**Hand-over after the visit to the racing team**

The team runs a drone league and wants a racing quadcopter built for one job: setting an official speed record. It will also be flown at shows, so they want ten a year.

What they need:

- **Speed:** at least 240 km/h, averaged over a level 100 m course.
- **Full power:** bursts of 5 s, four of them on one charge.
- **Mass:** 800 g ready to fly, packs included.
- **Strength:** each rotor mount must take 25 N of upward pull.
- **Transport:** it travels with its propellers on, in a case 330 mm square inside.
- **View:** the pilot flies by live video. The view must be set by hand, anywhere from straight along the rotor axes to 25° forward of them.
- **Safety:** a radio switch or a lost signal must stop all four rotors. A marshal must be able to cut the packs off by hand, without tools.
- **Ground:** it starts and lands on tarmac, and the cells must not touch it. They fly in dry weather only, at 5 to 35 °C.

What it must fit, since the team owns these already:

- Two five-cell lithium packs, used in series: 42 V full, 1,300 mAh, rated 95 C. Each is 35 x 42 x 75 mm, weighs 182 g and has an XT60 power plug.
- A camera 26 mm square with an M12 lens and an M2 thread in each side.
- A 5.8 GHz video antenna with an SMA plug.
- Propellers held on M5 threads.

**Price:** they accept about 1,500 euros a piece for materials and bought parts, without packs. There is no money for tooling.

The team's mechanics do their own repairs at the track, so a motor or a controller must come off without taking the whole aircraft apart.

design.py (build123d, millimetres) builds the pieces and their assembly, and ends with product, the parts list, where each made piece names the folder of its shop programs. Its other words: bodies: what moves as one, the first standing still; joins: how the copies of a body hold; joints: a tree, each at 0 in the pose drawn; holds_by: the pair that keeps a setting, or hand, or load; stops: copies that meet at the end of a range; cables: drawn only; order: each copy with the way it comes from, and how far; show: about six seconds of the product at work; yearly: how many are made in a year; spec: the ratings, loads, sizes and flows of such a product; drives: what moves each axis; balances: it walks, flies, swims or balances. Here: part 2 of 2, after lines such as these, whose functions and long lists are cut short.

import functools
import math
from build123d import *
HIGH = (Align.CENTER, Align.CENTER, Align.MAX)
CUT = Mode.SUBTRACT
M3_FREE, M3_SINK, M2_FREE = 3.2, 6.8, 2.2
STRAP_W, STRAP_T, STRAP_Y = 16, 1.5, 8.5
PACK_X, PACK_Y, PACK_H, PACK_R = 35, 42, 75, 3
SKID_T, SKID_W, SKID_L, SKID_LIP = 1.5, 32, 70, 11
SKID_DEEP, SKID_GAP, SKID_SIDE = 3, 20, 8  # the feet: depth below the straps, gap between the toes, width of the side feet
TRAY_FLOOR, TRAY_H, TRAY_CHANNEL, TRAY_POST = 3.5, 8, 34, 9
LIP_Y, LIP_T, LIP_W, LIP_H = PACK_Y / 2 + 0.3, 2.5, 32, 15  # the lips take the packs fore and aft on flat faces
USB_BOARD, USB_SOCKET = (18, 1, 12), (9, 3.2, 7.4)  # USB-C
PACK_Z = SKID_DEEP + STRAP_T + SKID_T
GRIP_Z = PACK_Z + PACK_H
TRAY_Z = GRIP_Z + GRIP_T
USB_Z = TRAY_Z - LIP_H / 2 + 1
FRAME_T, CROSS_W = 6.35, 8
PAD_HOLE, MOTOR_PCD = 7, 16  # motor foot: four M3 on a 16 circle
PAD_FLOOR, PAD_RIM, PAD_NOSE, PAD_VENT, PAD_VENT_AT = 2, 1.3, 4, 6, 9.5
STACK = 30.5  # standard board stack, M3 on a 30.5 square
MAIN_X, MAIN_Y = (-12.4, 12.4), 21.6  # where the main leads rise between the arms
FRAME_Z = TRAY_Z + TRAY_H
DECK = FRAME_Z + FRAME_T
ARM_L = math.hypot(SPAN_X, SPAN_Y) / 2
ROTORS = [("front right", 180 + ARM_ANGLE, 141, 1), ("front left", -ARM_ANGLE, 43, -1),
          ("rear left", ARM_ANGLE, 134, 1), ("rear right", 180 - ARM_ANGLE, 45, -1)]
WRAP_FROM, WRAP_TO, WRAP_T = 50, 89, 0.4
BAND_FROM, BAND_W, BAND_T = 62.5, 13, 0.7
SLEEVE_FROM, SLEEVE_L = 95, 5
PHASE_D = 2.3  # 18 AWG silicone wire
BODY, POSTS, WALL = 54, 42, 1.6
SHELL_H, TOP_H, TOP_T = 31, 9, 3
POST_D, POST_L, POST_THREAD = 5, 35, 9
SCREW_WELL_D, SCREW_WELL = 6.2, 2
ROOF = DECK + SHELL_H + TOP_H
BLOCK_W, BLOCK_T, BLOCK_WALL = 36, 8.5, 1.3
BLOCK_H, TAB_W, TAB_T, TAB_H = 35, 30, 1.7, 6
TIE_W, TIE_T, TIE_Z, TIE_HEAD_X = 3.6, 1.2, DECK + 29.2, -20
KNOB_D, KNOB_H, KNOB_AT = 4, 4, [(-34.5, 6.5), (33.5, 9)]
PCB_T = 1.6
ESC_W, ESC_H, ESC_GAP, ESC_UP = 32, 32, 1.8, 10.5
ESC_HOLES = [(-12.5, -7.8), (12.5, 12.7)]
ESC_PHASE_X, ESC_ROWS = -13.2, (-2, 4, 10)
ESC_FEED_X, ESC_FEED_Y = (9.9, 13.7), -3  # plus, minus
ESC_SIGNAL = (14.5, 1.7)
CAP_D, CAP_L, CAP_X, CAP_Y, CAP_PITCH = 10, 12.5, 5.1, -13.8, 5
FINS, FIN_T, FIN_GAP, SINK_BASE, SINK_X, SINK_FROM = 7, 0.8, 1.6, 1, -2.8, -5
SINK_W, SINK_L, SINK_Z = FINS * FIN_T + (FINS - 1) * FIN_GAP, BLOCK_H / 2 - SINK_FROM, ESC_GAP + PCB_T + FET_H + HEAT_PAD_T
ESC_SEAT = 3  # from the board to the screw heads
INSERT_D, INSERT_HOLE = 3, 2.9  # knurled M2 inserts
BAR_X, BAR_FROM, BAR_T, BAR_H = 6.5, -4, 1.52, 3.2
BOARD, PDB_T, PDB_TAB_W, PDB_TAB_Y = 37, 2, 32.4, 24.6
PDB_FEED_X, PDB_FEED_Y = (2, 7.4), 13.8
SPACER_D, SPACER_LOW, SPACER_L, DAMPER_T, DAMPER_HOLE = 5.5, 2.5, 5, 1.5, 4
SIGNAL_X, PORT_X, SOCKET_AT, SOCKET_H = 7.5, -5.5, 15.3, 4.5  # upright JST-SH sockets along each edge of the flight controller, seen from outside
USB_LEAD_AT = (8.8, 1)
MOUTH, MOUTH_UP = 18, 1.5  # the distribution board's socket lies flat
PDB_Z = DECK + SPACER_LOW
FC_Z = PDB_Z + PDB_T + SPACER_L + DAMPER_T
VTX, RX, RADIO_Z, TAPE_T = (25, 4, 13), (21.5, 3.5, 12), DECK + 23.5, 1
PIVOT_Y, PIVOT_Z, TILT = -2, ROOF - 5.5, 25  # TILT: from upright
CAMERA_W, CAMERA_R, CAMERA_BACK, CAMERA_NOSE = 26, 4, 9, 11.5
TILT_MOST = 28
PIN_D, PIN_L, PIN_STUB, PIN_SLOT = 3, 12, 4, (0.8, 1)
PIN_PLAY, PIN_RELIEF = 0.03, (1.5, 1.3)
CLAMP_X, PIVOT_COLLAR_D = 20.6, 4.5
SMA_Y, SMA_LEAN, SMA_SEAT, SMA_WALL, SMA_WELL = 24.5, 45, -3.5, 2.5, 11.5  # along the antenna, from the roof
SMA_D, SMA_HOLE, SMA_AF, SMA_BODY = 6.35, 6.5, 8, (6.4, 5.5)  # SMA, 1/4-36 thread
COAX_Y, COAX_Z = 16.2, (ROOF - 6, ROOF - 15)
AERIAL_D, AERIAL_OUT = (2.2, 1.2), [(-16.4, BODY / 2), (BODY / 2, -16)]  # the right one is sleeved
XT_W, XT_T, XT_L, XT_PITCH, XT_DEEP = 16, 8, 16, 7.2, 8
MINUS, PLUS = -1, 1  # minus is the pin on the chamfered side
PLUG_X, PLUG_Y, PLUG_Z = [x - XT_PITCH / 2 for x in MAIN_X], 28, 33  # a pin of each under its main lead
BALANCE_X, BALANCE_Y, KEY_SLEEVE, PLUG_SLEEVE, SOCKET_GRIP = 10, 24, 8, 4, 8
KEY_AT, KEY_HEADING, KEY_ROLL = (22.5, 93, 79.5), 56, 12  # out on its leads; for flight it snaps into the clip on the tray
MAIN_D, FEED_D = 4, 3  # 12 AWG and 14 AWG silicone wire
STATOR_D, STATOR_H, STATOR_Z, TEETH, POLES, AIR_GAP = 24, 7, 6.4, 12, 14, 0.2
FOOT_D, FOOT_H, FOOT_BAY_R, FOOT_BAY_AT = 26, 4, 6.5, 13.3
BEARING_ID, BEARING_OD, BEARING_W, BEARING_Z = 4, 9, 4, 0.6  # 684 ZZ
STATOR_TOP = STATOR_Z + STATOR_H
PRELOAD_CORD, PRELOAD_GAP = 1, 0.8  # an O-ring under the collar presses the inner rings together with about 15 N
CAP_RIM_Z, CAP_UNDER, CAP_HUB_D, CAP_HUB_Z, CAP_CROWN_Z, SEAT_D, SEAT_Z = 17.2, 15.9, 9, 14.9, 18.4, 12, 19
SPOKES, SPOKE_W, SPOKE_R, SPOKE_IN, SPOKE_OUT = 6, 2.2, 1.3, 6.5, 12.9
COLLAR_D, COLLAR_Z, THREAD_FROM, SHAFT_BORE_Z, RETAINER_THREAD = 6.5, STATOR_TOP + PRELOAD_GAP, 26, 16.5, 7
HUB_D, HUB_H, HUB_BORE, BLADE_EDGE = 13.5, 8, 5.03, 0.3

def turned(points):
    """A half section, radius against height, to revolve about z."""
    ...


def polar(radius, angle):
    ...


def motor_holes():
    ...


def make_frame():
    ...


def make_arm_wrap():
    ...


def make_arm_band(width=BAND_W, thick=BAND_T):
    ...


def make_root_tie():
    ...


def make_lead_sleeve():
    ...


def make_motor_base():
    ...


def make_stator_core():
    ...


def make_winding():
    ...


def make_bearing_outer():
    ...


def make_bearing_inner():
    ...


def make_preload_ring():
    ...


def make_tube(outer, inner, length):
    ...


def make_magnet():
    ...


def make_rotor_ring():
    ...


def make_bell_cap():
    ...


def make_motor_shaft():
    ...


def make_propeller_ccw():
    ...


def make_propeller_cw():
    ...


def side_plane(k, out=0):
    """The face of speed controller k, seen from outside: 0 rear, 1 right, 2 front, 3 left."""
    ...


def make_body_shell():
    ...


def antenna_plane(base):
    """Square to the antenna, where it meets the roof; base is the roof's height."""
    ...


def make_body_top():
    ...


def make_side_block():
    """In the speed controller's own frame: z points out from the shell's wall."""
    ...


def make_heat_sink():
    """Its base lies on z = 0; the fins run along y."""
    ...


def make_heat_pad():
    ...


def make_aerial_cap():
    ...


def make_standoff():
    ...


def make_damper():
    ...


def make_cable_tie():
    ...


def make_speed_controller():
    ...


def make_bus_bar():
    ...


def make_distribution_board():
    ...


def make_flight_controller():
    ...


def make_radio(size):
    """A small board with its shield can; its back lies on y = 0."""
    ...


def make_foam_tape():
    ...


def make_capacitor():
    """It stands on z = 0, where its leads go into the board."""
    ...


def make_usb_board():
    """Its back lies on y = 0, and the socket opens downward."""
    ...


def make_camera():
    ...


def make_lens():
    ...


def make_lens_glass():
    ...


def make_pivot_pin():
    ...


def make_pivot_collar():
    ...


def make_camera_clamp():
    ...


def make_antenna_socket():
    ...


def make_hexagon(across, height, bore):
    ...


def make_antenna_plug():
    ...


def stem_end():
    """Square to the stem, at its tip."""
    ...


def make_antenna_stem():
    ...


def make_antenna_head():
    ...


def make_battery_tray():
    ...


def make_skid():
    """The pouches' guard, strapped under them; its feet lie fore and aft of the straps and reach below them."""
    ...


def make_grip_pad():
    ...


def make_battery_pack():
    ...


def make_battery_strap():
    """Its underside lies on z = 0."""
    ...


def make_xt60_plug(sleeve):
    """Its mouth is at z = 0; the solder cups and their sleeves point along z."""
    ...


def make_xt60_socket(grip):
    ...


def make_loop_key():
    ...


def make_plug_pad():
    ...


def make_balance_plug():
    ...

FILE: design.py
# ======== Standard fasteners ========

def make_screw(d, length, head, key):
    """head: its outline, radius against height; key: across the socket's flats."""
    top = max(z for _, z in head)
    with BuildPart() as screw:
        revolve(turned([(0, -length), (0.38 * d, -length), (d / 2, 0.12 * d - length), *head, (0, top)]), Axis.Z)
        with BuildSketch(Plane.XY.offset(top)):
            RegularPolygon(key / 2, 6, major_radius=False)
        extrude(amount=-0.4 * d, mode=CUT)
    return screw.part


def make_button_screw(d, length):
    r, high = 0.95 * d, 0.55 * d
    return make_screw(d, length, [(d / 2, 0), (r, 0), (r, 0.15 * high), (0.9 * r, 0.42 * high), (0.7 * r, 0.76 * high), (0.46 * r, high)], 2 if d == 3 else 1.5)


def make_countersunk_screw(length):
    return make_screw(3, length, [(1.5, -1.86), (3.36, 0)], 2)


def make_insert():
    with BuildPart() as insert:
        Cylinder(INSERT_D / 2, 3, align=HIGH)
        Hole(1)
    return insert.part


def make_lock_nut(d, across, body, height):
    with BuildPart() as nut:
        add(make_hexagon(across, body, d))
        revolve(turned([(d / 2, body), (0.47 * across, body), (0.47 * across, height - 0.55), (0.4 * across, height), (d / 2, height)]), Axis.Z)
    return nut.part


# ======== Where things stand ========

ARMS = [Rot(0, 0, arm) * Pos(0, 0, DECK) for _, arm, *_ in ROTORS]
MOTORS = [arm * Pos(ARM_L, 0, 0) for arm in ARMS]
BELLS = [Pos(*polar(ARM_L, arm), DECK) * Rot(0, 0, blades) for _, arm, blades, _ in ROTORS]
CAPS = [bell * Rot(0, 0, 180 / SPOKES * (k % 2)) for k, bell in enumerate(BELLS)]
MAGNETS = [cap * Rot(0, 0, k * 360 / POLES) for cap in CAPS for k in range(POLES)]
BEARING_HEIGHTS = (BEARING_Z, STATOR_TOP - BEARING_W)
SIDES = [Pos(0, 0, DECK) * Location(side_plane(k)) for k in (2, 3, 0, 1)]
CORNERS = [(-1, -1), (1, -1), (1, 1), (-1, 1)]
CAMERA = Pos(0, PIVOT_Y, PIVOT_Z) * Rot(TILT, 0, 0)
ANTENNA = Location(antenna_plane(ROOF))
PLUGS = [Pos(x, PLUG_Y, PLUG_Z) * Rot(0, 0, turn) for x, turn in zip(PLUG_X, (180, 0))]
KEY = Pos(KEY_AT) * Rot(0, 0, KEY_HEADING) * Rot(-KEY_ROLL, 0, 0) * Rot(0, -90, 0)
REAR_WALL, FRONT_WALL = Pos(0, BODY / 2 - WALL, RADIO_Z) * Rot(0, 0, 180), Pos(0, WALL - BODY / 2, RADIO_Z)
FRONT_LIP = Pos(0, -LIP_Y - LIP_T, USB_Z) * Rot(0, 0, 180)
BLOCK_TOP = DECK + ESC_UP + BLOCK_H / 2
FLIP = Rot(180, 0, 0)


def square(pitch, z):
    return [Pos(x * pitch / 2, y * pitch / 2, z) for x, y in CORNERS]


if __name__ == "__main__":
    base, core, winding, ring, cap, shaft, magnet = make_motor_base(), make_stator_core(), make_winding(), make_rotor_ring(), make_bell_cap(), make_motor_shaft(), make_magnet()
    outer, inner, preload, washer = make_bearing_outer(), make_bearing_inner(), make_preload_ring(), make_tube(6, 2.7, 0.5)
    ccw, cw, propeller_nut = make_propeller_ccw(), make_propeller_cw(), make_lock_nut(5, 8, 4.7, 6.2)
    retainer, motor_screw, top_screw = make_button_screw(2.5, 5), make_button_screw(3, 6), make_button_screw(3, 10)
    tray_screw, stack_screw, lock_nut = make_countersunk_screw(20), make_button_screw(3, 25), make_lock_nut(3, 5.5, 2.4, 4)
    block_screw, insert = make_screw(2, 8, [(1, 0), (1.9, 0), (1.9, 1.8), (1.75, 2)], 1.5), make_insert()
    set_screw = make_screw(3, 3, [(1.5, -0.2), (1.3, 0)], 1.5)
    wrap, sleeve, standoff, damper = make_arm_wrap(), make_lead_sleeve(), make_standoff(), make_damper()
    low_spacer, spacer = make_tube(SPACER_D, M3_FREE, SPACER_LOW), make_tube(SPACER_D, M3_FREE, SPACER_L)
    can, sink, heat_pad, aerial_cap = make_capacitor(), make_heat_sink(), make_heat_pad(), make_aerial_cap()
    controller, bar, block, tape = make_speed_controller(), make_bus_bar(), make_side_block(), make_foam_tape()
    pin, collar, clamp, pack, strap = make_pivot_pin(), make_pivot_collar(), make_camera_clamp(), make_battery_pack(), make_battery_strap()
    harness_plug, pack_plug, balance_plug = make_xt60_plug(PLUG_SLEEVE), make_xt60_socket(SOCKET_GRIP), make_balance_plug()
    assembly = Compound(children=[
        Pos(0, 0, FRAME_Z) * make_frame(),  # Frame-1
        *[m * base for m in MOTORS],  # Motor base
        *[m * core for m in MOTORS],  # Stator core
        *[m * winding for m in MOTORS],  # Stator winding
        *[m * Pos(0, 0, z) * outer for m in MOTORS for z in BEARING_HEIGHTS],  # Bearing outer ring
        *[b * Pos(0, 0, z) * inner for b in BELLS for z in BEARING_HEIGHTS],  # Bearing inner ring
        *[b * Pos(0, 0, COLLAR_Z - PRELOAD_GAP / 2) * preload for b in BELLS],  # Preload ring
        *[b * ring for b in BELLS],  # Rotor ring
        *[m * magnet for m in MAGNETS],  # Magnet
        *[c * cap for c in CAPS],  # Bell cap
        *[b * shaft for b in BELLS],  # Motor shaft
        *[b * Pos(0, 0, BEARING_Z - 0.5) * washer for b in BELLS],  # Shaft washer
        *[b * Pos(0, 0, BEARING_Z - 0.5) * FLIP * retainer for b in BELLS],  # Shaft screw
        *[b * Pos(0, 0, SEAT_Z) * ccw for b in BELLS[0::2]],  # Propeller CCW
        *[b * Pos(0, 0, SEAT_Z) * cw for b in BELLS[1::2]],  # Propeller CW
        *[b * Pos(0, 0, SEAT_Z + HUB_H) * propeller_nut for b in BELLS],  # Propeller nut
        *[Pos(p.X, p.Y, DECK - PAD_FLOOR) * FLIP * motor_screw for p in motor_holes()],  # Motor screw
        *[a * Pos(SLEEVE_FROM, 0, 0) * sleeve for a in ARMS],  # Lead sleeve
        *[a * Pos(WRAP_FROM, 0, 0) * wrap for a in ARMS],  # Arm wrap
        ARMS[0] * Pos(BAND_FROM, 0, 0) * make_arm_band(),  # Arm band-1
        ARMS[3] * Pos(WRAP_FROM, 0, 0) * make_root_tie(),  # Root tie-1
        *[p * standoff for p in square(POSTS, DECK)],  # Standoff
        Pos(0, 0, TRAY_Z) * make_battery_tray(),  # Battery tray-1
        *[p * FLIP * tray_screw for p in square(POSTS, TRAY_Z + 0.04)],  # Tray screw
        *[p * FLIP * stack_screw for p in square(STACK, FRAME_Z)],  # Stack screw
        *[p * low_spacer for p in square(STACK, DECK)],  # Deck spacer
        Pos(0, 0, PDB_Z) * make_distribution_board(),  # Distribution board-1
        *[p * spacer for p in square(STACK, PDB_Z + PDB_T)],  # Stack spacer
        Pos(0, 0, FC_Z) * make_flight_controller(),  # Flight controller-1
        *[p * damper for p in square(STACK, FC_Z)],  # Damper
        *[p * lock_nut for p in square(STACK, FC_Z + PCB_T + DAMPER_T)],  # Stack lock nut
        Pos(0, 0, DECK) * make_body_shell(),  # Body shell-1
        *[s * Pos(x, y, ESC_GAP) * insert for s in SIDES for x, y in ESC_HOLES],  # Insert
        *[s * Pos(0, 0, ESC_GAP) * controller for s in SIDES],  # Speed controller
        *[s * Pos(BAR_X - BAR_T / 2, BAR_FROM, ESC_GAP + PCB_T) * Location(Plane.YZ) * bar for s in SIDES],  # Bus bar
        *[s * Pos(x, CAP_Y, ESC_GAP) * FLIP * can for s in SIDES for x in (-CAP_X, CAP_X)],  # Capacitor
        *[s * Pos(SINK_X, ESC_ROWS[1], SINK_Z) * heat_pad for s in SIDES],  # Thermal pad
        *[s * Pos(SINK_X, SINK_FROM + SINK_L / 2, SINK_Z) * sink for s in SIDES],  # Heat sink
        *[s * block for s in SIDES],  # Side block
        *[s * Pos(x, y, ESC_GAP + PCB_T + ESC_SEAT) * block_screw for s in SIDES for x, y in ESC_HOLES],  # Block screw
        *[w * tape for w in (REAR_WALL, FRONT_WALL, FRONT_LIP)],  # Foam tape
        FRONT_LIP * Pos(0, TAPE_T, 0) * make_usb_board(),  # USB board-1
        REAR_WALL * Pos(0, TAPE_T, 0) * make_radio(VTX),  # Video transmitter-1
        FRONT_WALL * Pos(0, TAPE_T, 0) * make_radio(RX),  # Receiver-1
        *[Pos(x, y, BLOCK_TOP) * aerial_cap for x, y in KNOB_AT],  # Aerial cap
        Pos(0, 0, DECK + SHELL_H) * make_body_top(),  # Body top-1
        *[p * top_screw for p in square(POSTS, ROOF - SCREW_WELL)],  # Top screw
        Pos(0, 0, TIE_Z) * make_cable_tie(),  # Cable tie-1
        CAMERA * make_camera(),  # Camera-1
        CAMERA * make_lens(),  # Lens-1
        CAMERA * make_lens_glass(),  # Lens glass-1
        *[CAMERA * Pos(s * CAMERA_W / 2, 0, 0) * Rot(0, s * 90, 0) * pin for s in (-1, 1)],  # Pivot pin
        *[CAMERA * Pos(s * CAMERA_W / 2, 0, 0) * Rot(0, s * 90, 0) * collar for s in (-1, 1)],  # Pivot collar
        *[Pos(s * CLAMP_X, PIVOT_Y, PIVOT_Z) * clamp for s in (-1, 1)],  # Camera clamp
        *[Pos(s * CLAMP_X, PIVOT_Y, PIVOT_Z + (PIN_D - PIN_PLAY) / 2 + 3) * set_screw for s in (-1, 1)],  # Tilt screw
        ANTENNA * make_antenna_socket(),  # Antenna socket-1
        ANTENNA * Pos(0, 0, SMA_SEAT) * make_hexagon(SMA_AF, 1.6, SMA_D),  # Socket nut-1
        ANTENNA * make_antenna_plug(),  # Antenna plug-1
        ANTENNA * make_antenna_stem(),  # Antenna stem-1
        ANTENNA * Location(stem_end()) * make_antenna_head(),  # Antenna head-1
        Pos(0, 0, GRIP_Z) * make_grip_pad(),  # Grip pad-1
        *[Pos(s * PACK_X / 2, 0, PACK_Z) * pack for s in (-1, 1)],  # Battery pack
        make_skid(),  # Skid-1
        *[Pos(0, s * STRAP_Y, SKID_DEEP) * strap for s in (-1, 1)],  # Battery strap
        Pos(PLUG_X[0] - XT_W / 2, PACK_Y / 2, PLUG_Z - SOCKET_GRIP) * make_plug_pad(),  # Plug pad-1
        *[p * pack_plug for p in PLUGS],  # Pack plug
        *[p * harness_plug for p in PLUGS],  # Harness plug
        *[Pos(s * BALANCE_X, -BALANCE_Y, PLUG_Z) * balance_plug for s in (-1, 1)],  # Balance plug
        KEY * make_xt60_plug(KEY_SLEEVE),  # Isolator plug-1
        KEY * make_loop_key(),  # Isolator key-1
    ])


# ======== The product ========

def copies(piece, *numbers):
    return [f"{piece}-{n}" for n in numbers]


def at(place, *point):
    """A point of a placed piece, in the product."""
    return [round(v, 2) for v in (place * Pos(*point)).position]


def toward(place, *direction):
    return [round(v, 3) for v in ((place * Pos(*direction)).position - place.position).normalized()]


def cable(d, finish, *points):
    """points: (place, point, direction), or with the body's name first."""
    rows = [p if isinstance(p[0], str) else ("frame", *p) for p in points]
    return {"d": d, "finish": finish, "through": [[body, at(place, *point), toward(place, *way)] for body, place, point, way in rows]}


def magnets(n):
    return copies("Magnet", *range(POLES * (n - 1) + 1, POLES * n + 1))


def motor_screws(n):
    return copies("Motor screw", *range(4 * n - 3, 4 * n + 1))


def propeller(n):
    return f"Propeller {'CCW' if n % 2 else 'CW'}-{(n + 1) // 2}"


def put(names, way=None, travel=15, **more):
    return {"put": [names] if isinstance(names, str) else names, **({"from": list(way), "travel": travel} if way else {}), **more}


def motor_steps(n):
    low, high = 2 * n - 1, 2 * n
    return [{"group": f"bell {n}", "steps": [
                put(f"Rotor ring-{n}"), put(f"Bell cap-{n}", UP), *[put(name, toward(place, -1, 0, 0), 5) for name, place in zip(magnets(n), MAGNETS[POLES * (n - 1):])],
                put(f"Motor shaft-{n}", DOWN, 35), put(f"Preload ring-{n}", DOWN, 18)]},
            {"group": f"motor {n}", "steps": [
                put(f"Motor base-{n}"), put([f"Bearing outer ring-{low}", f"Bearing inner ring-{low}"], DOWN), put([f"Bearing outer ring-{high}", f"Bearing inner ring-{high}"], UP),
                put([f"Stator core-{n}", f"Stator winding-{n}"], UP), put(f"@bell {n}", UP, 20), put(f"Shaft washer-{n}", DOWN), put(f"Shaft screw-{n}", DOWN)]},
            put(f"@motor {n}", UP), put(motor_screws(n), DOWN)]


def controller_steps(n):
    out, back = toward(SIDES[n - 1], 0, 0, 1), toward(SIDES[n - 1], 0, 0, -1)
    return [{"group": f"controller {n}", "steps": [put(f"Speed controller-{n}"), put(f"Bus bar-{n}", out), put(f"Capacitor-{2 * n - 1}", back), put(f"Capacitor-{2 * n}", back)]},
            put(f"@controller {n}", out, 20),
            {"group": f"block {n}", "steps": [put(f"Side block-{n}"), put(f"Heat sink-{n}", UP, 25), put(f"Thermal pad-{n}", back)]},
            put(f"@block {n}", out), put(copies("Block screw", 2 * n - 1, 2 * n), out)]


def made(folder, material, finish, **more):
    return {"folder": folder, "material": material, "finish": finish, **more}


def bought(name, finish, material, grams, **more):
    return {"bought": name, "finish": finish, "material": material, "grams": grams, **more}


def thread(male, d, pitch, start, end):
    return {"male": male, "d": d, "pitch": pitch, "from": list(start), "to": list(end)}


UP, DOWN, X, Y, FORWARD, WORLD, FOUR = (0, 0, 1), (0, 0, -1), (1, 0, 0), (0, 1, 0), (0, -1, 0), Location(), (1, 2, 3, 4)
ALONG_ANTENNA = toward(ANTENNA, 0, 0, 1)
STATOR = "wound brushless stator 2407, 12 slots, 2500 rpm/V, 60 A peak"
FPV_CAMERA = "FPV camera 26 x 26, 5 V 0.4 W, with M12 lens"
FPV_ANTENNA = "5.8 GHz circularly polarised antenna with SMA plug"
PROPELLER = "two-blade racing propeller 5.1 x 4.4, injection moulded in long-glass nylon, {}"
SMA_PITCH = 0.706
BLACK, RED, ANODISED = "#34323a rubber", "red rubber", "#2e2d33 anodised"


def phase_wire(n, k):
    side, arm, across = SIDES[n], ARMS[n], (1 - k) * PHASE_D
    lies, raised = ESC_GAP + PCB_T + PHASE_D / 2, PHASE_D / 2 + WRAP_T
    return cable(PHASE_D, BLACK, (side, (ESC_PHASE_X + 1, ESC_ROWS[k], lies), (-1, 0, 0)), (side, (-BLOCK_W / 2, ESC_ROWS[k], lies), (-1, 0, 0)),
                 (arm, (WRAP_FROM, across, PHASE_D / 2), X), (arm, (WRAP_TO, across, PHASE_D / 2), X), (arm, (SLEEVE_FROM, across, raised), X),
                 (arm, (SLEEVE_FROM + SLEEVE_L, across, raised), X), (arm, (ARM_L - 7.8, across, 4.9), (0.4, 0, 0.9)))


def stack_point(side, x, out, high, way):
    """A point inside the body, as seen from one side: x across, out from the middle, high above the deck."""
    return side, (x, high - ESC_UP, out - BODY / 2), way


def feed_wire(side, k):
    return cable(FEED_D, (RED, BLACK)[k], stack_point(side, PDB_FEED_X[k], PDB_FEED_Y, PDB_TOP - DECK, (0.3, 0.6, 0.75)), (side, (ESC_FEED_X[k], ESC_FEED_Y, ESC_GAP), UP))


def socket(side, x, way=Y):
    """The mouth of an upright socket on the flight controller."""
    return stack_point(side, x, SOCKET_AT, FC_TOP + SOCKET_H - DECK, way)


def signal_lead(side):
    """With a loop of slack, which leaves the flight controller free on its dampers."""
    return cable(1.2, "white rubber", socket(side, SIGNAL_X), stack_point(side, 11.5, 17, 24, (0.9, 0, 0.4)), stack_point(side, 15, 21, 18, (0, -1, 0.3)), (side, (*ESC_SIGNAL, ESC_GAP), UP))


def cup(plug, side):
    """The end of the sleeve on a harness plug's pin."""
    return PLUGS[plug], (side * XT_PITCH / 2, 0, XT_L + PLUG_SLEEVE), UP


def key_cup(side):
    return KEY, (side * XT_PITCH / 2, 0, XT_L + KEY_SLEEVE), DOWN


FRONT, LEFT, REAR, RIGHT = SIDES
FC_TOP, PDB_TOP = FC_Z + PCB_T, PDB_Z + PDB_T
RADIO_Y = BODY / 2 - WALL - TAPE_T - 0.5

# Supply rails
#   37 V (42 full), 120 A: pack 1 and pack 2 in series through the isolator's anti-spark key; 12 AWG main leads to the distribution board and its clamp diode.
#   XT60 plugs bear 60 A for good and 180 A in bursts; a pack lasts 39 s at 120 A, and they lie in the slipstream. As on such racers, the packs have no fuse.
#   37 V, 30 A each: distribution board to each speed controller, 14 AWG. Each controller makes its own 12 V for the gates and 3.3 V for its processor.
#   Each has two polymer cans and six ceramics for its ripple: 17 A at top speed (0.9 W a can), 30 A for the seconds of a climb from rest (2.7 W a can).
#   5 V, 2 A: step-down converter on the distribution board, which runs down to 6.2 V; to the flight controller (3.3 V regulator), and from there to receiver, camera and video transmitter.
# Loads
#   Motors, 40 A rated and 60 A peak in a phase: three 18 AWG wires each from speed controllers 1 to 4, which sense the rotor by back voltage; no brakes or encoders.
#   Limits: the shunts in each controller end every pulse at 61 A, and its processor holds the mean to 30 A and the speed to 46,000 rpm.
#   It eases the throttle above 85 C at its thermistor; when the packs run low, the flight controller does so too, and warns the pilot.
#   Speed controllers: a signal pair each from the flight controller. Gyroscope: on the flight controller. Battery voltage: by the lead from the distribution board.
# Camera: one lead to the flight controller; a coaxial tail runs from that to the antenna socket.
#   Set-up: the USB board on the tray's front lip, with the boot button, by one lead to the flight controller.
#   Stop: the receiver's arming channel or a lost signal cuts all four drives; pulling the key isolates the packs.
cables = [
    *[phase_wire(n, k) for n in range(4) for k in range(3)],
    *[feed_wire(side, k) for side in SIDES for k in range(2)],
    *[signal_lead(side) for side in SIDES],
    # the packs' own power and balance leads
    *[cable(MAIN_D, finish, (WORLD, (at(plug, pole * XT_PITCH / 2, 0, 0)[0], PACK_Y / 2, SKID_LIP + 3), (0, 0.88, 0.47)), (plug, (pole * XT_PITCH / 2, 0, -SOCKET_GRIP), UP))
      for plug in PLUGS for finish, pole in ((RED, PLUS), (BLACK, MINUS))],
    *[cable(2.5, "white rubber", (WORLD, (s * BALANCE_X, -PACK_Y / 2, SKID_LIP + 3), (0, -0.5, 0.85)), (WORLD, (s * BALANCE_X, -BALANCE_Y, PLUG_Z), UP)) for s in (-1, 1)],
    # series harness: minus of pack 1 and plus of pack 2 to the distribution board, the other two poles to the isolator
    *[cable(MAIN_D, finish, cup(plug, pole), (WORLD, (x, LIP_Y + MAIN_D / 2 + 0.2, GRIP_Z - 10), UP), (WORLD, (x, LIP_Y + MAIN_D / 2 + 0.2, TRAY_Z + TRAY_FLOOR), UP), (WORLD, (x, MAIN_Y, PDB_Z), UP))
      for plug, (finish, pole, x) in enumerate(zip((BLACK, RED), (MINUS, PLUS), MAIN_X))],
    cable(MAIN_D, BLACK, cup(0, PLUS), (WORLD, (-21, 31, 71), (-0.05, 0.45, 0.9)), (WORLD, (-16, 45, 82.5), (0.55, 0.82, 0.1)), key_cup(PLUS)),
    cable(MAIN_D, BLACK, cup(1, MINUS), (WORLD, (-4, 31, 60.5), (-0.9, 0.35, 0.25)), (WORLD, (-12, 42.5, 68), (0.1, 0.9, 0.45)), key_cup(MINUS)),
    # 5 V and battery voltage up to the flight controller; its leads to video transmitter, receiver, camera and USB board
    cable(1, RED, stack_point(RIGHT, PORT_X, MOUTH, PDB_TOP + MOUTH_UP - DECK, UP), stack_point(RIGHT, PORT_X, 22.5, 11, Y), stack_point(RIGHT, PORT_X, 19, 22, DOWN), socket(RIGHT, PORT_X, (0, -1, 0))),
    *[cable(1, finish, socket(side, PORT_X + s), stack_point(side, PORT_X + 3, 16.5, 24 - s, (0.8, 0.3, 0.3)),
            stack_point(side, 3, BODY / 2 - WALL - TAPE_T - radio[1], RADIO_Z - DECK - s, (0.5, 0, 0.85)))
      for side, radio in ((REAR, VTX), (FRONT, RX)) for finish, s in ((RED, -0.8), ("yellow rubber", 0.8))],  # a pair for the supply, and one for the signals
    cable(1, "yellow rubber", socket(LEFT, PORT_X), (WORLD, (19, -1, DECK + 24), (0.3, 0.9, 0)), (WORLD, (17, 10, DECK + 21), (-0.7, 0.7, -0.2)), (WORLD, (6, 10.5, DECK + 19.5), (-1, 0.1, 0.2)),
          ("camera", CAMERA, (0, 6, -CAMERA_BACK - 2), UP)),
    cable(1.5, "grey rubber", (WORLD, (*USB_LEAD_AT, FC_TOP + SOCKET_H), UP), (WORLD, (4, -1, DECK + 20), (-0.8, -0.5, -0.2)), (WORLD, (0.5, -9, DECK + 16.5), (0, -1, -0.1)),
          (WORLD, (0.5, -18, DECK + 15.5), (-0.1, -0.9, -0.4)), (WORLD, (-6, -22.5, DECK + 8), (-0.8, 0, -0.6)), (WORLD, (-12.5, -23.3, DECK - 2), DOWN),
          (WORLD, (-11.5, -26.5, TRAY_Z + 2), (0.3, -0.3, -0.9)), (FRONT_LIP, (6.5, TAPE_T + USB_BOARD[1], 2), (-0.5, -0.4, -0.75))),
    # the coaxial tail loops out at the rear left corner
    cable(1.4, "copper", (WORLD, (VTX[0] / 2, RADIO_Y, COAX_Z[1]), X), (WORLD, (POSTS / 2, 24.5, COAX_Z[1]), X), (WORLD, (BODY / 2 + 1, 24.6, COAX_Z[1] + 0.2), (1, 0, 0.1)),
          (WORLD, (34, 21, DECK + 30), (0, -0.65, 0.75)), (WORLD, (BODY / 2 + 0.5, COAX_Y, COAX_Z[0]), (-1, -0.1, 0)), (WORLD, (17, COAX_Y, COAX_Z[0] - 0.3), (-1, 0.15, 0)),
          (ANTENNA, (SMA_BODY[0] / 2 + 3, 0, SMA_SEAT - SMA_WALL - SMA_BODY[1] / 2 - 0.3), (-1, 0, 0))),

    # the receiver's two aerials lie on the side blocks, with their tips held in glued caps
    cable(AERIAL_D[0], BLACK, (WORLD, (-RX[0] / 2, -RADIO_Y + 0.8, RADIO_Z), (-1, 0.5, 0)), (WORLD, (-16.2, -18, DECK + 25), (-0.6, 0.8, 0.1)), (WORLD, (-22, -6, DECK + 27), Y),
          (WORLD, (-21.5, 8, DECK + 27), (0.2, 1, 0)), (WORLD, (-15.5, 19.5, DECK + 31.5), (0.2, 0.8, 0.5)), (WORLD, (*AERIAL_OUT[0], COAX_Z[0] + 0.4), (-0.5, 0.85, 0)),
          (WORLD, (-22.5, 30, DECK + 34.4), (-1, 0, 0)), (WORLD, (-28.3, 25.5, DECK + 34.4), (-0.4, -0.9, 0)),
          (WORLD, (KNOB_AT[0][0] + 0.6, KNOB_AT[0][1] + KNOB_D / 2, BLOCK_TOP + KNOB_H / 2), (-0.3, -0.9, -0.2))),
    cable(AERIAL_D[1], BLACK, (WORLD, (RX[0] / 2, -RADIO_Y, RADIO_Z), (1, 0.4, 0.2)), (WORLD, (17, -17.5, DECK + 28), (0.7, 0.45, 0.55)), (WORLD, (*AERIAL_OUT[1], COAX_Z[0] + 0.5), (1, 0.2, 0)),
          (WORLD, (KNOB_AT[1][0], -4, BLOCK_TOP + 3), (0.1, 1, -0.25)), (WORLD, (KNOB_AT[1][0], KNOB_AT[1][1] - KNOB_D / 2, BLOCK_TOP + KNOB_H / 2), Y)),
]

product = {
    "name": "Speed-record quadcopter",
    "yearly": 10,
    "pieces": {
        "Frame": made("frame", "aluminium 7075-T6", ANODISED, threads=[thread(False, 3, 0.5, at(p, 0, 0, 0), at(p, 0, 0, FRAME_T)) for p in square(STACK, 0)]),
        "Motor base": made("motor_base", "aluminium 7075-T6", ANODISED, threads=[thread(False, 3, 0.5, (*polar(MOTOR_PCD / 2, 45 + 90 * k), 0), (*polar(MOTOR_PCD / 2, 45 + 90 * k), FOOT_H)) for k in range(4)]),
        "Bell cap": made("bell_cap", "aluminium 7075-T6", ANODISED),
        "Rotor ring": made("rotor_ring", "free-cutting steel 11SMnPb30", "blackened steel"),
        "Motor shaft": made("motor_shaft", "alloy steel 42CrMo4", "nickel"),
        "Body shell": made("body_shell", "ASA", "#2a282f plastic"),
        "Body top": made("body_top", "ASA", "#35323b plastic"),
        "Side block": made("side_block", "ASA", "#35323b plastic"),
        "Battery tray": made("battery_tray", "ASA", "#2a282f plastic"),
        "Grip pad": made("grip_pad", "rubber EPDM", "black rubber"),
        "Skid": made("skid", "ASA", "#2a282f plastic"),
        "Heat sink": made("heat_sink", "aluminium 6061-T6", ANODISED),
        "Pivot pin": made("pivot_pin", "alloy steel 42CrMo4", "blackened steel"),
        "Pivot collar": made("pivot_collar", "stainless steel 303", "stainless steel"),
        "Camera clamp": made("camera_clamp", "aluminium 7075-T6", "aluminium"),
        "Bus bar": made("bus_bar", "copper", "copper"),
        "Speed controller": made("speed_controller", "FR4", "black plastic"),
        "Distribution board": made("distribution_board", "FR4", "black plastic"),
        "Flight controller": made("flight_controller", "FR4", "black plastic"),
        "Propeller CCW": bought(PROPELLER.format("anticlockwise"), "#cfd0d4 plastic", "PA6-GF30", 4.8),
        "Propeller CW": bought(PROPELLER.format("clockwise"), "#cfd0d4 plastic", "PA6-GF30", 4.8),
        "Stator core": bought(STATOR, "#3c4038 paint", "electrical steel M270-35A", 10),
        "Stator winding": bought(STATOR, "copper", "copper", 7),
        "Magnet": bought("arc magnet N52SH 7 x 4.2 x 1", "nickel", "neodymium", 0.22),
        "Bearing outer ring": {"bought": "BEARING 684"},
        "Bearing inner ring": {"bought": "BEARING 684"},
        "Preload ring": {"bought": "ORING 4x1", "material": "rubber FKM"},
        "Shaft washer": {"bought": "ISO7089 M2.5"},
        "Shaft screw": {"bought": "ISO7380 M2.5x5"},
        "Propeller nut": {"bought": "ISO7040 M5", "finish": "chrome"},
        "Motor screw": {"bought": "ISO7380 M3x6", "finish": "blackened steel"},
        # top, tray, block and tilt screws have a nylon locking patch, as liquid locker cracks the printed pieces
        "Top screw": {"bought": "ISO7380 M3x10", "finish": "stainless steel"},
        "Tray screw": {"bought": "ISO10642 M3x20"},
        "Stack screw": {"bought": "ISO7380 M3x25"},
        "Standoff": bought("round aluminium standoff 5 x 35, M3 at both ends", ANODISED, "aluminium 6061-T6", 1.3,
                           threads=[thread(False, 3, 0.5, (0, 0, 0), (0, 0, POST_THREAD)), thread(False, 3, 0.5, (0, 0, POST_L), (0, 0, POST_L - POST_THREAD))]),
        "Deck spacer": bought("nylon spacer 5.5 x 3.2 x 2.5", "black plastic", "PA6", 0.05),
        "Stack spacer": bought("nylon spacer 5.5 x 3.2 x 5", "black plastic", "PA6", 0.1),
        "Stack lock nut": {"bought": "ISO10511 M3"},
        "Block screw": {"bought": "ISO4762 M2x8", "finish": "blackened steel"},
        "Insert": {"bought": "INSERT M2x3"},
        "Tilt screw": {"bought": "ISO4026 M3x3", "finish": "blackened steel"},
        "Damper": bought("silicone damping grommet M3", "blue rubber", "silicone", 0.1),
        "Lead sleeve": bought("heat-shrink sleeve 6 mm", "#3a3841 plastic", "rubber", 0.1),
        "Arm wrap": bought("polyester harness tape, black, 150 C", "#45434d plastic", "PET", 0.6, flexible=True),
        "Arm band": bought("polyester harness tape, orange, 150 C", "#ff9a30 plastic", "PET", 0.4, flexible=True),
        "Cable tie": bought("cable tie 3.6 x 250", "black plastic", "PA6", 1, flexible=True),
        "Root tie": bought("cable tie 2.5 x 100", "black plastic", "PA6", 0.15, flexible=True),
        "Aerial cap": bought("rubber end cap 4 x 4", "#55535c rubber", "rubber", 0.05),
        "Thermal pad": bought("soft insulating thermal gap pad 15 x 18 x 1, 6 W/m K", "grey rubber", "silicone", 0.7),
        "USB board": bought("USB-C extension board with boot button and JST-SH lead", "black plastic", "FR4", 1.5),
        "Foam tape": bought("double-sided foam tape 18 x 10 x 1", "grey rubber", "foam", 0.1),
        "Video transmitter": bought("5.8 GHz video transmitter module, 5 V 2 W", "nickel", "FR4", 5),
        "Receiver": bought("2.4 GHz radio receiver module, 5 V 0.2 W", "green plastic", "FR4", 2),
        "Camera": bought(FPV_CAMERA, "#1d1c21 plastic", "ABS", 8, threads=[
            thread(False, 12, 0.5, (0, 0, CAMERA_NOSE), (0, 0, CAMERA_NOSE - 7)), *[thread(False, 2, 0.4, (s * CAMERA_W / 2, 0, 0), (s * (CAMERA_W / 2 - PIN_STUB - 1), 0, 0)) for s in (-1, 1)]]),
        "Lens": bought(FPV_CAMERA, ANODISED, "aluminium 6061-T6", 3.5, threads=[thread(True, 12, 0.5, (0, 0, CAMERA_NOSE - 6), (0, 0, CAMERA_NOSE))]),
        "Lens glass": bought(FPV_CAMERA, "#14102e paint", "glass", 1),
        "Antenna socket": bought("SMA right-angle bulkhead socket with 8 mm hexagon", "gold", "brass C360", 3, threads=[thread(True, SMA_D, SMA_PITCH, (0, 0, SMA_SEAT - SMA_WALL), (0, 0, 3.5))]),
        "Socket nut": bought("SMA nut 1/4-36", "gold", "brass C360", 0.3, threads=[thread(False, SMA_D, SMA_PITCH, (0, 0, 0), (0, 0, 1.6))]),
        "Antenna plug": bought(FPV_ANTENNA, "gold", "brass C360", 2.5, threads=[thread(False, SMA_D, SMA_PITCH, (0, 0, -1.5), (0, 0, 3.5))]),
        "Antenna stem": bought(FPV_ANTENNA, "#3d3946 plastic", "copper", 3),
        "Antenna head": bought(FPV_ANTENNA, "white plastic", "PC", 2.5),
        "Capacitor": bought("polymer hybrid capacitor 120 uF 63 V, 10 x 12.5, 12 milliohm, 135 C, sleeved", "#1b1b22 plastic", "aluminium 6061-T6", 1.5),
        "Battery pack": bought("lithium polymer battery pack 5S 1300 mAh 95C, 18.5 V", "#55565c plastic", "PVC", 182),
        "Battery strap": bought("hook-and-loop strap 16 x 350", "black fabric", "fabric", 4),
        "Plug pad": bought("self-adhesive hook-and-loop pad", "black fabric", "fabric", 0.2),
        "Pack plug": bought("XT60 socket on the pack's lead", "yellow plastic", "PA6", 3.5),
        "Harness plug": bought("XT60 plug", "yellow plastic", "PA6", 3.5),
        "Balance plug": bought("JST-XH 6-way balance plug on the pack's lead", "white plastic", "PA6", 0.5),
        "Isolator plug": bought("XT60 plug, black, sleeved", "#38363f plastic", "PA6", 4),
        "Isolator key": bought("XT60 anti-spark loop key: a socket with a 5.6 ohm pre-charge contact, its poles bridged", "#38363f plastic", "PA6", 5),
    },
    "bodies": {
        "frame": ["Frame-1"],
        **{f"{name} rotor": [f"{piece}-{n}" for piece in ("Rotor ring", "Bell cap", "Motor shaft", "Preload ring", "Shaft washer", "Shaft screw", "Propeller nut")]
           + copies("Bearing inner ring", 2 * n - 1, 2 * n) + magnets(n) + [propeller(n)] for n, (name, *_) in enumerate(ROTORS, 1)},
        "camera": ["Camera-1", "Lens-1", "Lens glass-1", "Pivot pin-1", "Pivot pin-2", "Pivot collar-1", "Pivot collar-2"],
    },
    "joins": [
        *[join for n in FOUR for join in [
            [f"Stator core-{n}", f"Motor base-{n}", "glue"], [f"Bell cap-{n}", f"Rotor ring-{n}", "glue"], [f"Motor shaft-{n}", f"Bell cap-{n}", "press"],
            *[[m, f"Rotor ring-{n}", "glue"] for m in magnets(n)],
            *[[f"Bearing outer ring-{k}", f"Motor base-{n}", "press"] for k in (2 * n - 1, 2 * n)],  # with retaining compound against the heat
            *[[f"Insert-{k}", "Body shell-1", "press"] for k in (2 * n - 1, 2 * n)],  # melted in with a hot tip
            *[[screw, f"Motor base-{n}", "glue"] for screw in motor_screws(n)], [f"Stack screw-{n}", "Frame-1", "glue"],  # thread locker
            [f"Bus bar-{n}", f"Speed controller-{n}", "solder"], [f"Arm wrap-{n}", "Frame-1", "glue"],
            *[[f"Capacitor-{k}", f"Speed controller-{n}", "solder"] for k in (2 * n - 1, 2 * n)],
            [f"Heat sink-{n}", f"Side block-{n}", "glue"], [f"Thermal pad-{n}", f"Heat sink-{n}", "glue"],
            [f"Shaft screw-{n}", f"Motor shaft-{n}", "glue"]]],  # thread locker
        ["Lens glass-1", "Lens-1", "glue"], ["Pivot pin-1", "Camera-1", "glue"], ["Pivot pin-2", "Camera-1", "glue"],  # thread locker on the pins
        ["Arm band-1", "Arm wrap-1", "glue"], ["Cable tie-1", "Body top-1", "tie"], ["Root tie-1", "Arm wrap-4", "tie"],
        ["Aerial cap-1", "Heat sink-4", "glue"], ["Aerial cap-2", "Side block-2", "glue"],
        ["Foam tape-1", "Body shell-1", "glue"], ["Foam tape-2", "Body shell-1", "glue"], ["Video transmitter-1", "Foam tape-1", "glue"], ["Receiver-1", "Foam tape-2", "glue"],
        ["Camera clamp-1", "Body top-1", "glue"], ["Camera clamp-2", "Body top-1", "glue"],
        ["Foam tape-3", "Battery tray-1", "glue"], ["USB board-1", "Foam tape-3", "glue"], ["Grip pad-1", "Battery tray-1", "glue"],
        *[[f"Battery strap-{s}", other, "tie"] for s in (1, 2) for other in ("Battery tray-1", "Battery pack-1", "Battery pack-2", "Skid-1")],  # closed by hook and loop
        *[["Plug pad-1", other, "glue"] for other in ("Battery pack-1", "Harness plug-1", "Harness plug-2")],  # two stuck-on halves that part by hand
        ["Pack plug-1", "Harness plug-1", "press"], ["Pack plug-2", "Harness plug-2", "press"], ["Isolator key-1", "Isolator plug-1", "press"],  # held by their sprung pins, pulled by hand
    ],
    "joints": [
        *[{"name": name, "type": "hinge", "on": "frame", "moves": f"{name} rotor", "at": at(motor, 0, 0, STATOR_Z), "axis": [0, 0, hand]} for (name, _, _, hand), motor in zip(ROTORS, MOTORS)],
        {"name": "camera tilt", "type": "hinge", "on": "frame", "moves": "camera", "at": [0, PIVOT_Y, PIVOT_Z], "axis": [-1, 0, 0], "range": [TILT - TILT_MOST, TILT], "holds_by": ["Tilt screw-1", "Pivot pin-1"]},
    ],
    "stops": [{"joint": "camera tilt", "at": end, "between": ["Camera-1", "Body top-1"]} for end in (TILT - TILT_MOST, TILT)],
    # 3.8 mN m an ampere: 40 A rated, 60 A peak; 46,000 rpm
    "drives": [{"joint": name, "by": [f"Stator core-{n}", f"Rotor ring-{n}"], "rated": 0.15, "peak": 0.23, "speed": 46000 * 6, "brake": False} for n, (name, *_) in enumerate(ROTORS, 1)],
    "balances": True,
    "cables": cables,
    "order": [
        put("Frame-1"), put(copies("Stack screw", *FOUR), DOWN, 30),
        put("Battery tray-1", DOWN), put(copies("Standoff", *FOUR), UP), put(copies("Tray screw", *FOUR), DOWN, 25),
        *[step for n in FOUR for step in motor_steps(n)],  # bells and propellers are balanced by hand before they go on
        put(copies("Lead sleeve", *FOUR), in_place="threaded"),
        put(copies("Deck spacer", *FOUR), UP, 22),
        put("Distribution board-1", UP, 40),  # with its main leads and eight supply wires, soldered on the bench; their plugs are stowed last
        put(copies("Stack spacer", *FOUR), UP, 20),
        {"group": "flight controller", "steps": [put("Flight controller-1"), put(copies("Damper", *FOUR), UP, 6)]},
        put("@flight controller", UP, 30), put(copies("Stack lock nut", *FOUR), UP),
        put("Foam tape-3", FORWARD), put("USB board-1", FORWARD),  # the supply and USB leads are plugged in while the stack stands open
        {"group": "shell", "steps": [put("Body shell-1"), *[put(copies("Insert", 2 * n - 1, 2 * n), toward(SIDES[n - 1], 0, 0, 1), 8) for n in FOUR],
                                     put("Foam tape-1", FORWARD), put("Video transmitter-1", FORWARD), put("Foam tape-2", Y), put("Receiver-1", Y)]},
        put("@shell", UP, 40),
        *[step for n in FOUR for step in controller_steps(n)],  # their wires are soldered from outside, before the blocks go on; all other leads plug in from above
        put(copies("Arm wrap", *FOUR), in_place="wound"), put("Arm band-1", in_place="wound"), put("Root tie-1", in_place="tied"),
        {"group": "top", "steps": [
            put("Body top-1"), put(copies("Camera clamp", 1, 2), DOWN), put("Antenna socket-1", [-v for v in ALONG_ANTENNA]), put("Socket nut-1", ALONG_ANTENNA),  # drawn to 0.25 N m
            put(["Camera-1", "Lens-1", "Lens glass-1"], UP, 25, turn={"at": [0, PIVOT_Y, PIVOT_Z], "axis": [-1, 0, 0], "angle": TILT - 1}),
            put(copies("Pivot collar", 1, 2), UP), put("Pivot pin-1", (-1, 0, 0), 20), put("Pivot pin-2", X, 20), put(copies("Tilt screw", 1, 2), UP)]},
        put("@top", UP, 25), put(copies("Top screw", *FOUR), UP), put("Cable tie-1", in_place="tied"), put(copies("Aerial cap", 1, 2), UP),
        put(["Antenna plug-1", "Antenna stem-1", "Antenna head-1"], ALONG_ANTENNA),
        put([propeller(n) for n in FOUR], UP, 20), put(copies("Propeller nut", *FOUR), UP),  # drawn to 1 N m
        put("Grip pad-1", DOWN), put("Battery pack-1", (-1, 0, 0), 40), put("Battery pack-2", X, 40), put("Skid-1", DOWN), put(copies("Battery strap", 1, 2), in_place="wound"),
        put(copies("Balance plug", 1, 2), FORWARD), put("Plug pad-1", Y), put(copies("Harness plug", 1, 2), Y), put(copies("Pack plug", 1, 2), DOWN, 10),
        put("Isolator plug-1", Y), put("Isolator key-1", toward(KEY, 0, 0, -1)),
    ],
    "show": [
        {"move": {"camera tilt": TILT - 10}, "seconds": 1},
        {"move": {name: 360 for name, *_ in ROTORS}, "seconds": 1.5},
        {"move": {name: 2520 for name, *_ in ROTORS}, "seconds": 3, "steady": True},
        {"move": {"camera tilt": 0}, "seconds": 0.8},
    ],
    # a rotor pulls about 22 N from rest at peak torque, and 9 N at top speed
    "spec": {"grams": 800, "volts": 42, "mates": [["Motor shaft-1", "M5"]],
             "loads": [{"on": f"Motor base-{n}", "newtons": 25, "way": list(UP), "at": at(motor, 0, 0, FOOT_H)} for n, motor in enumerate(MOTORS, 1)]},
}
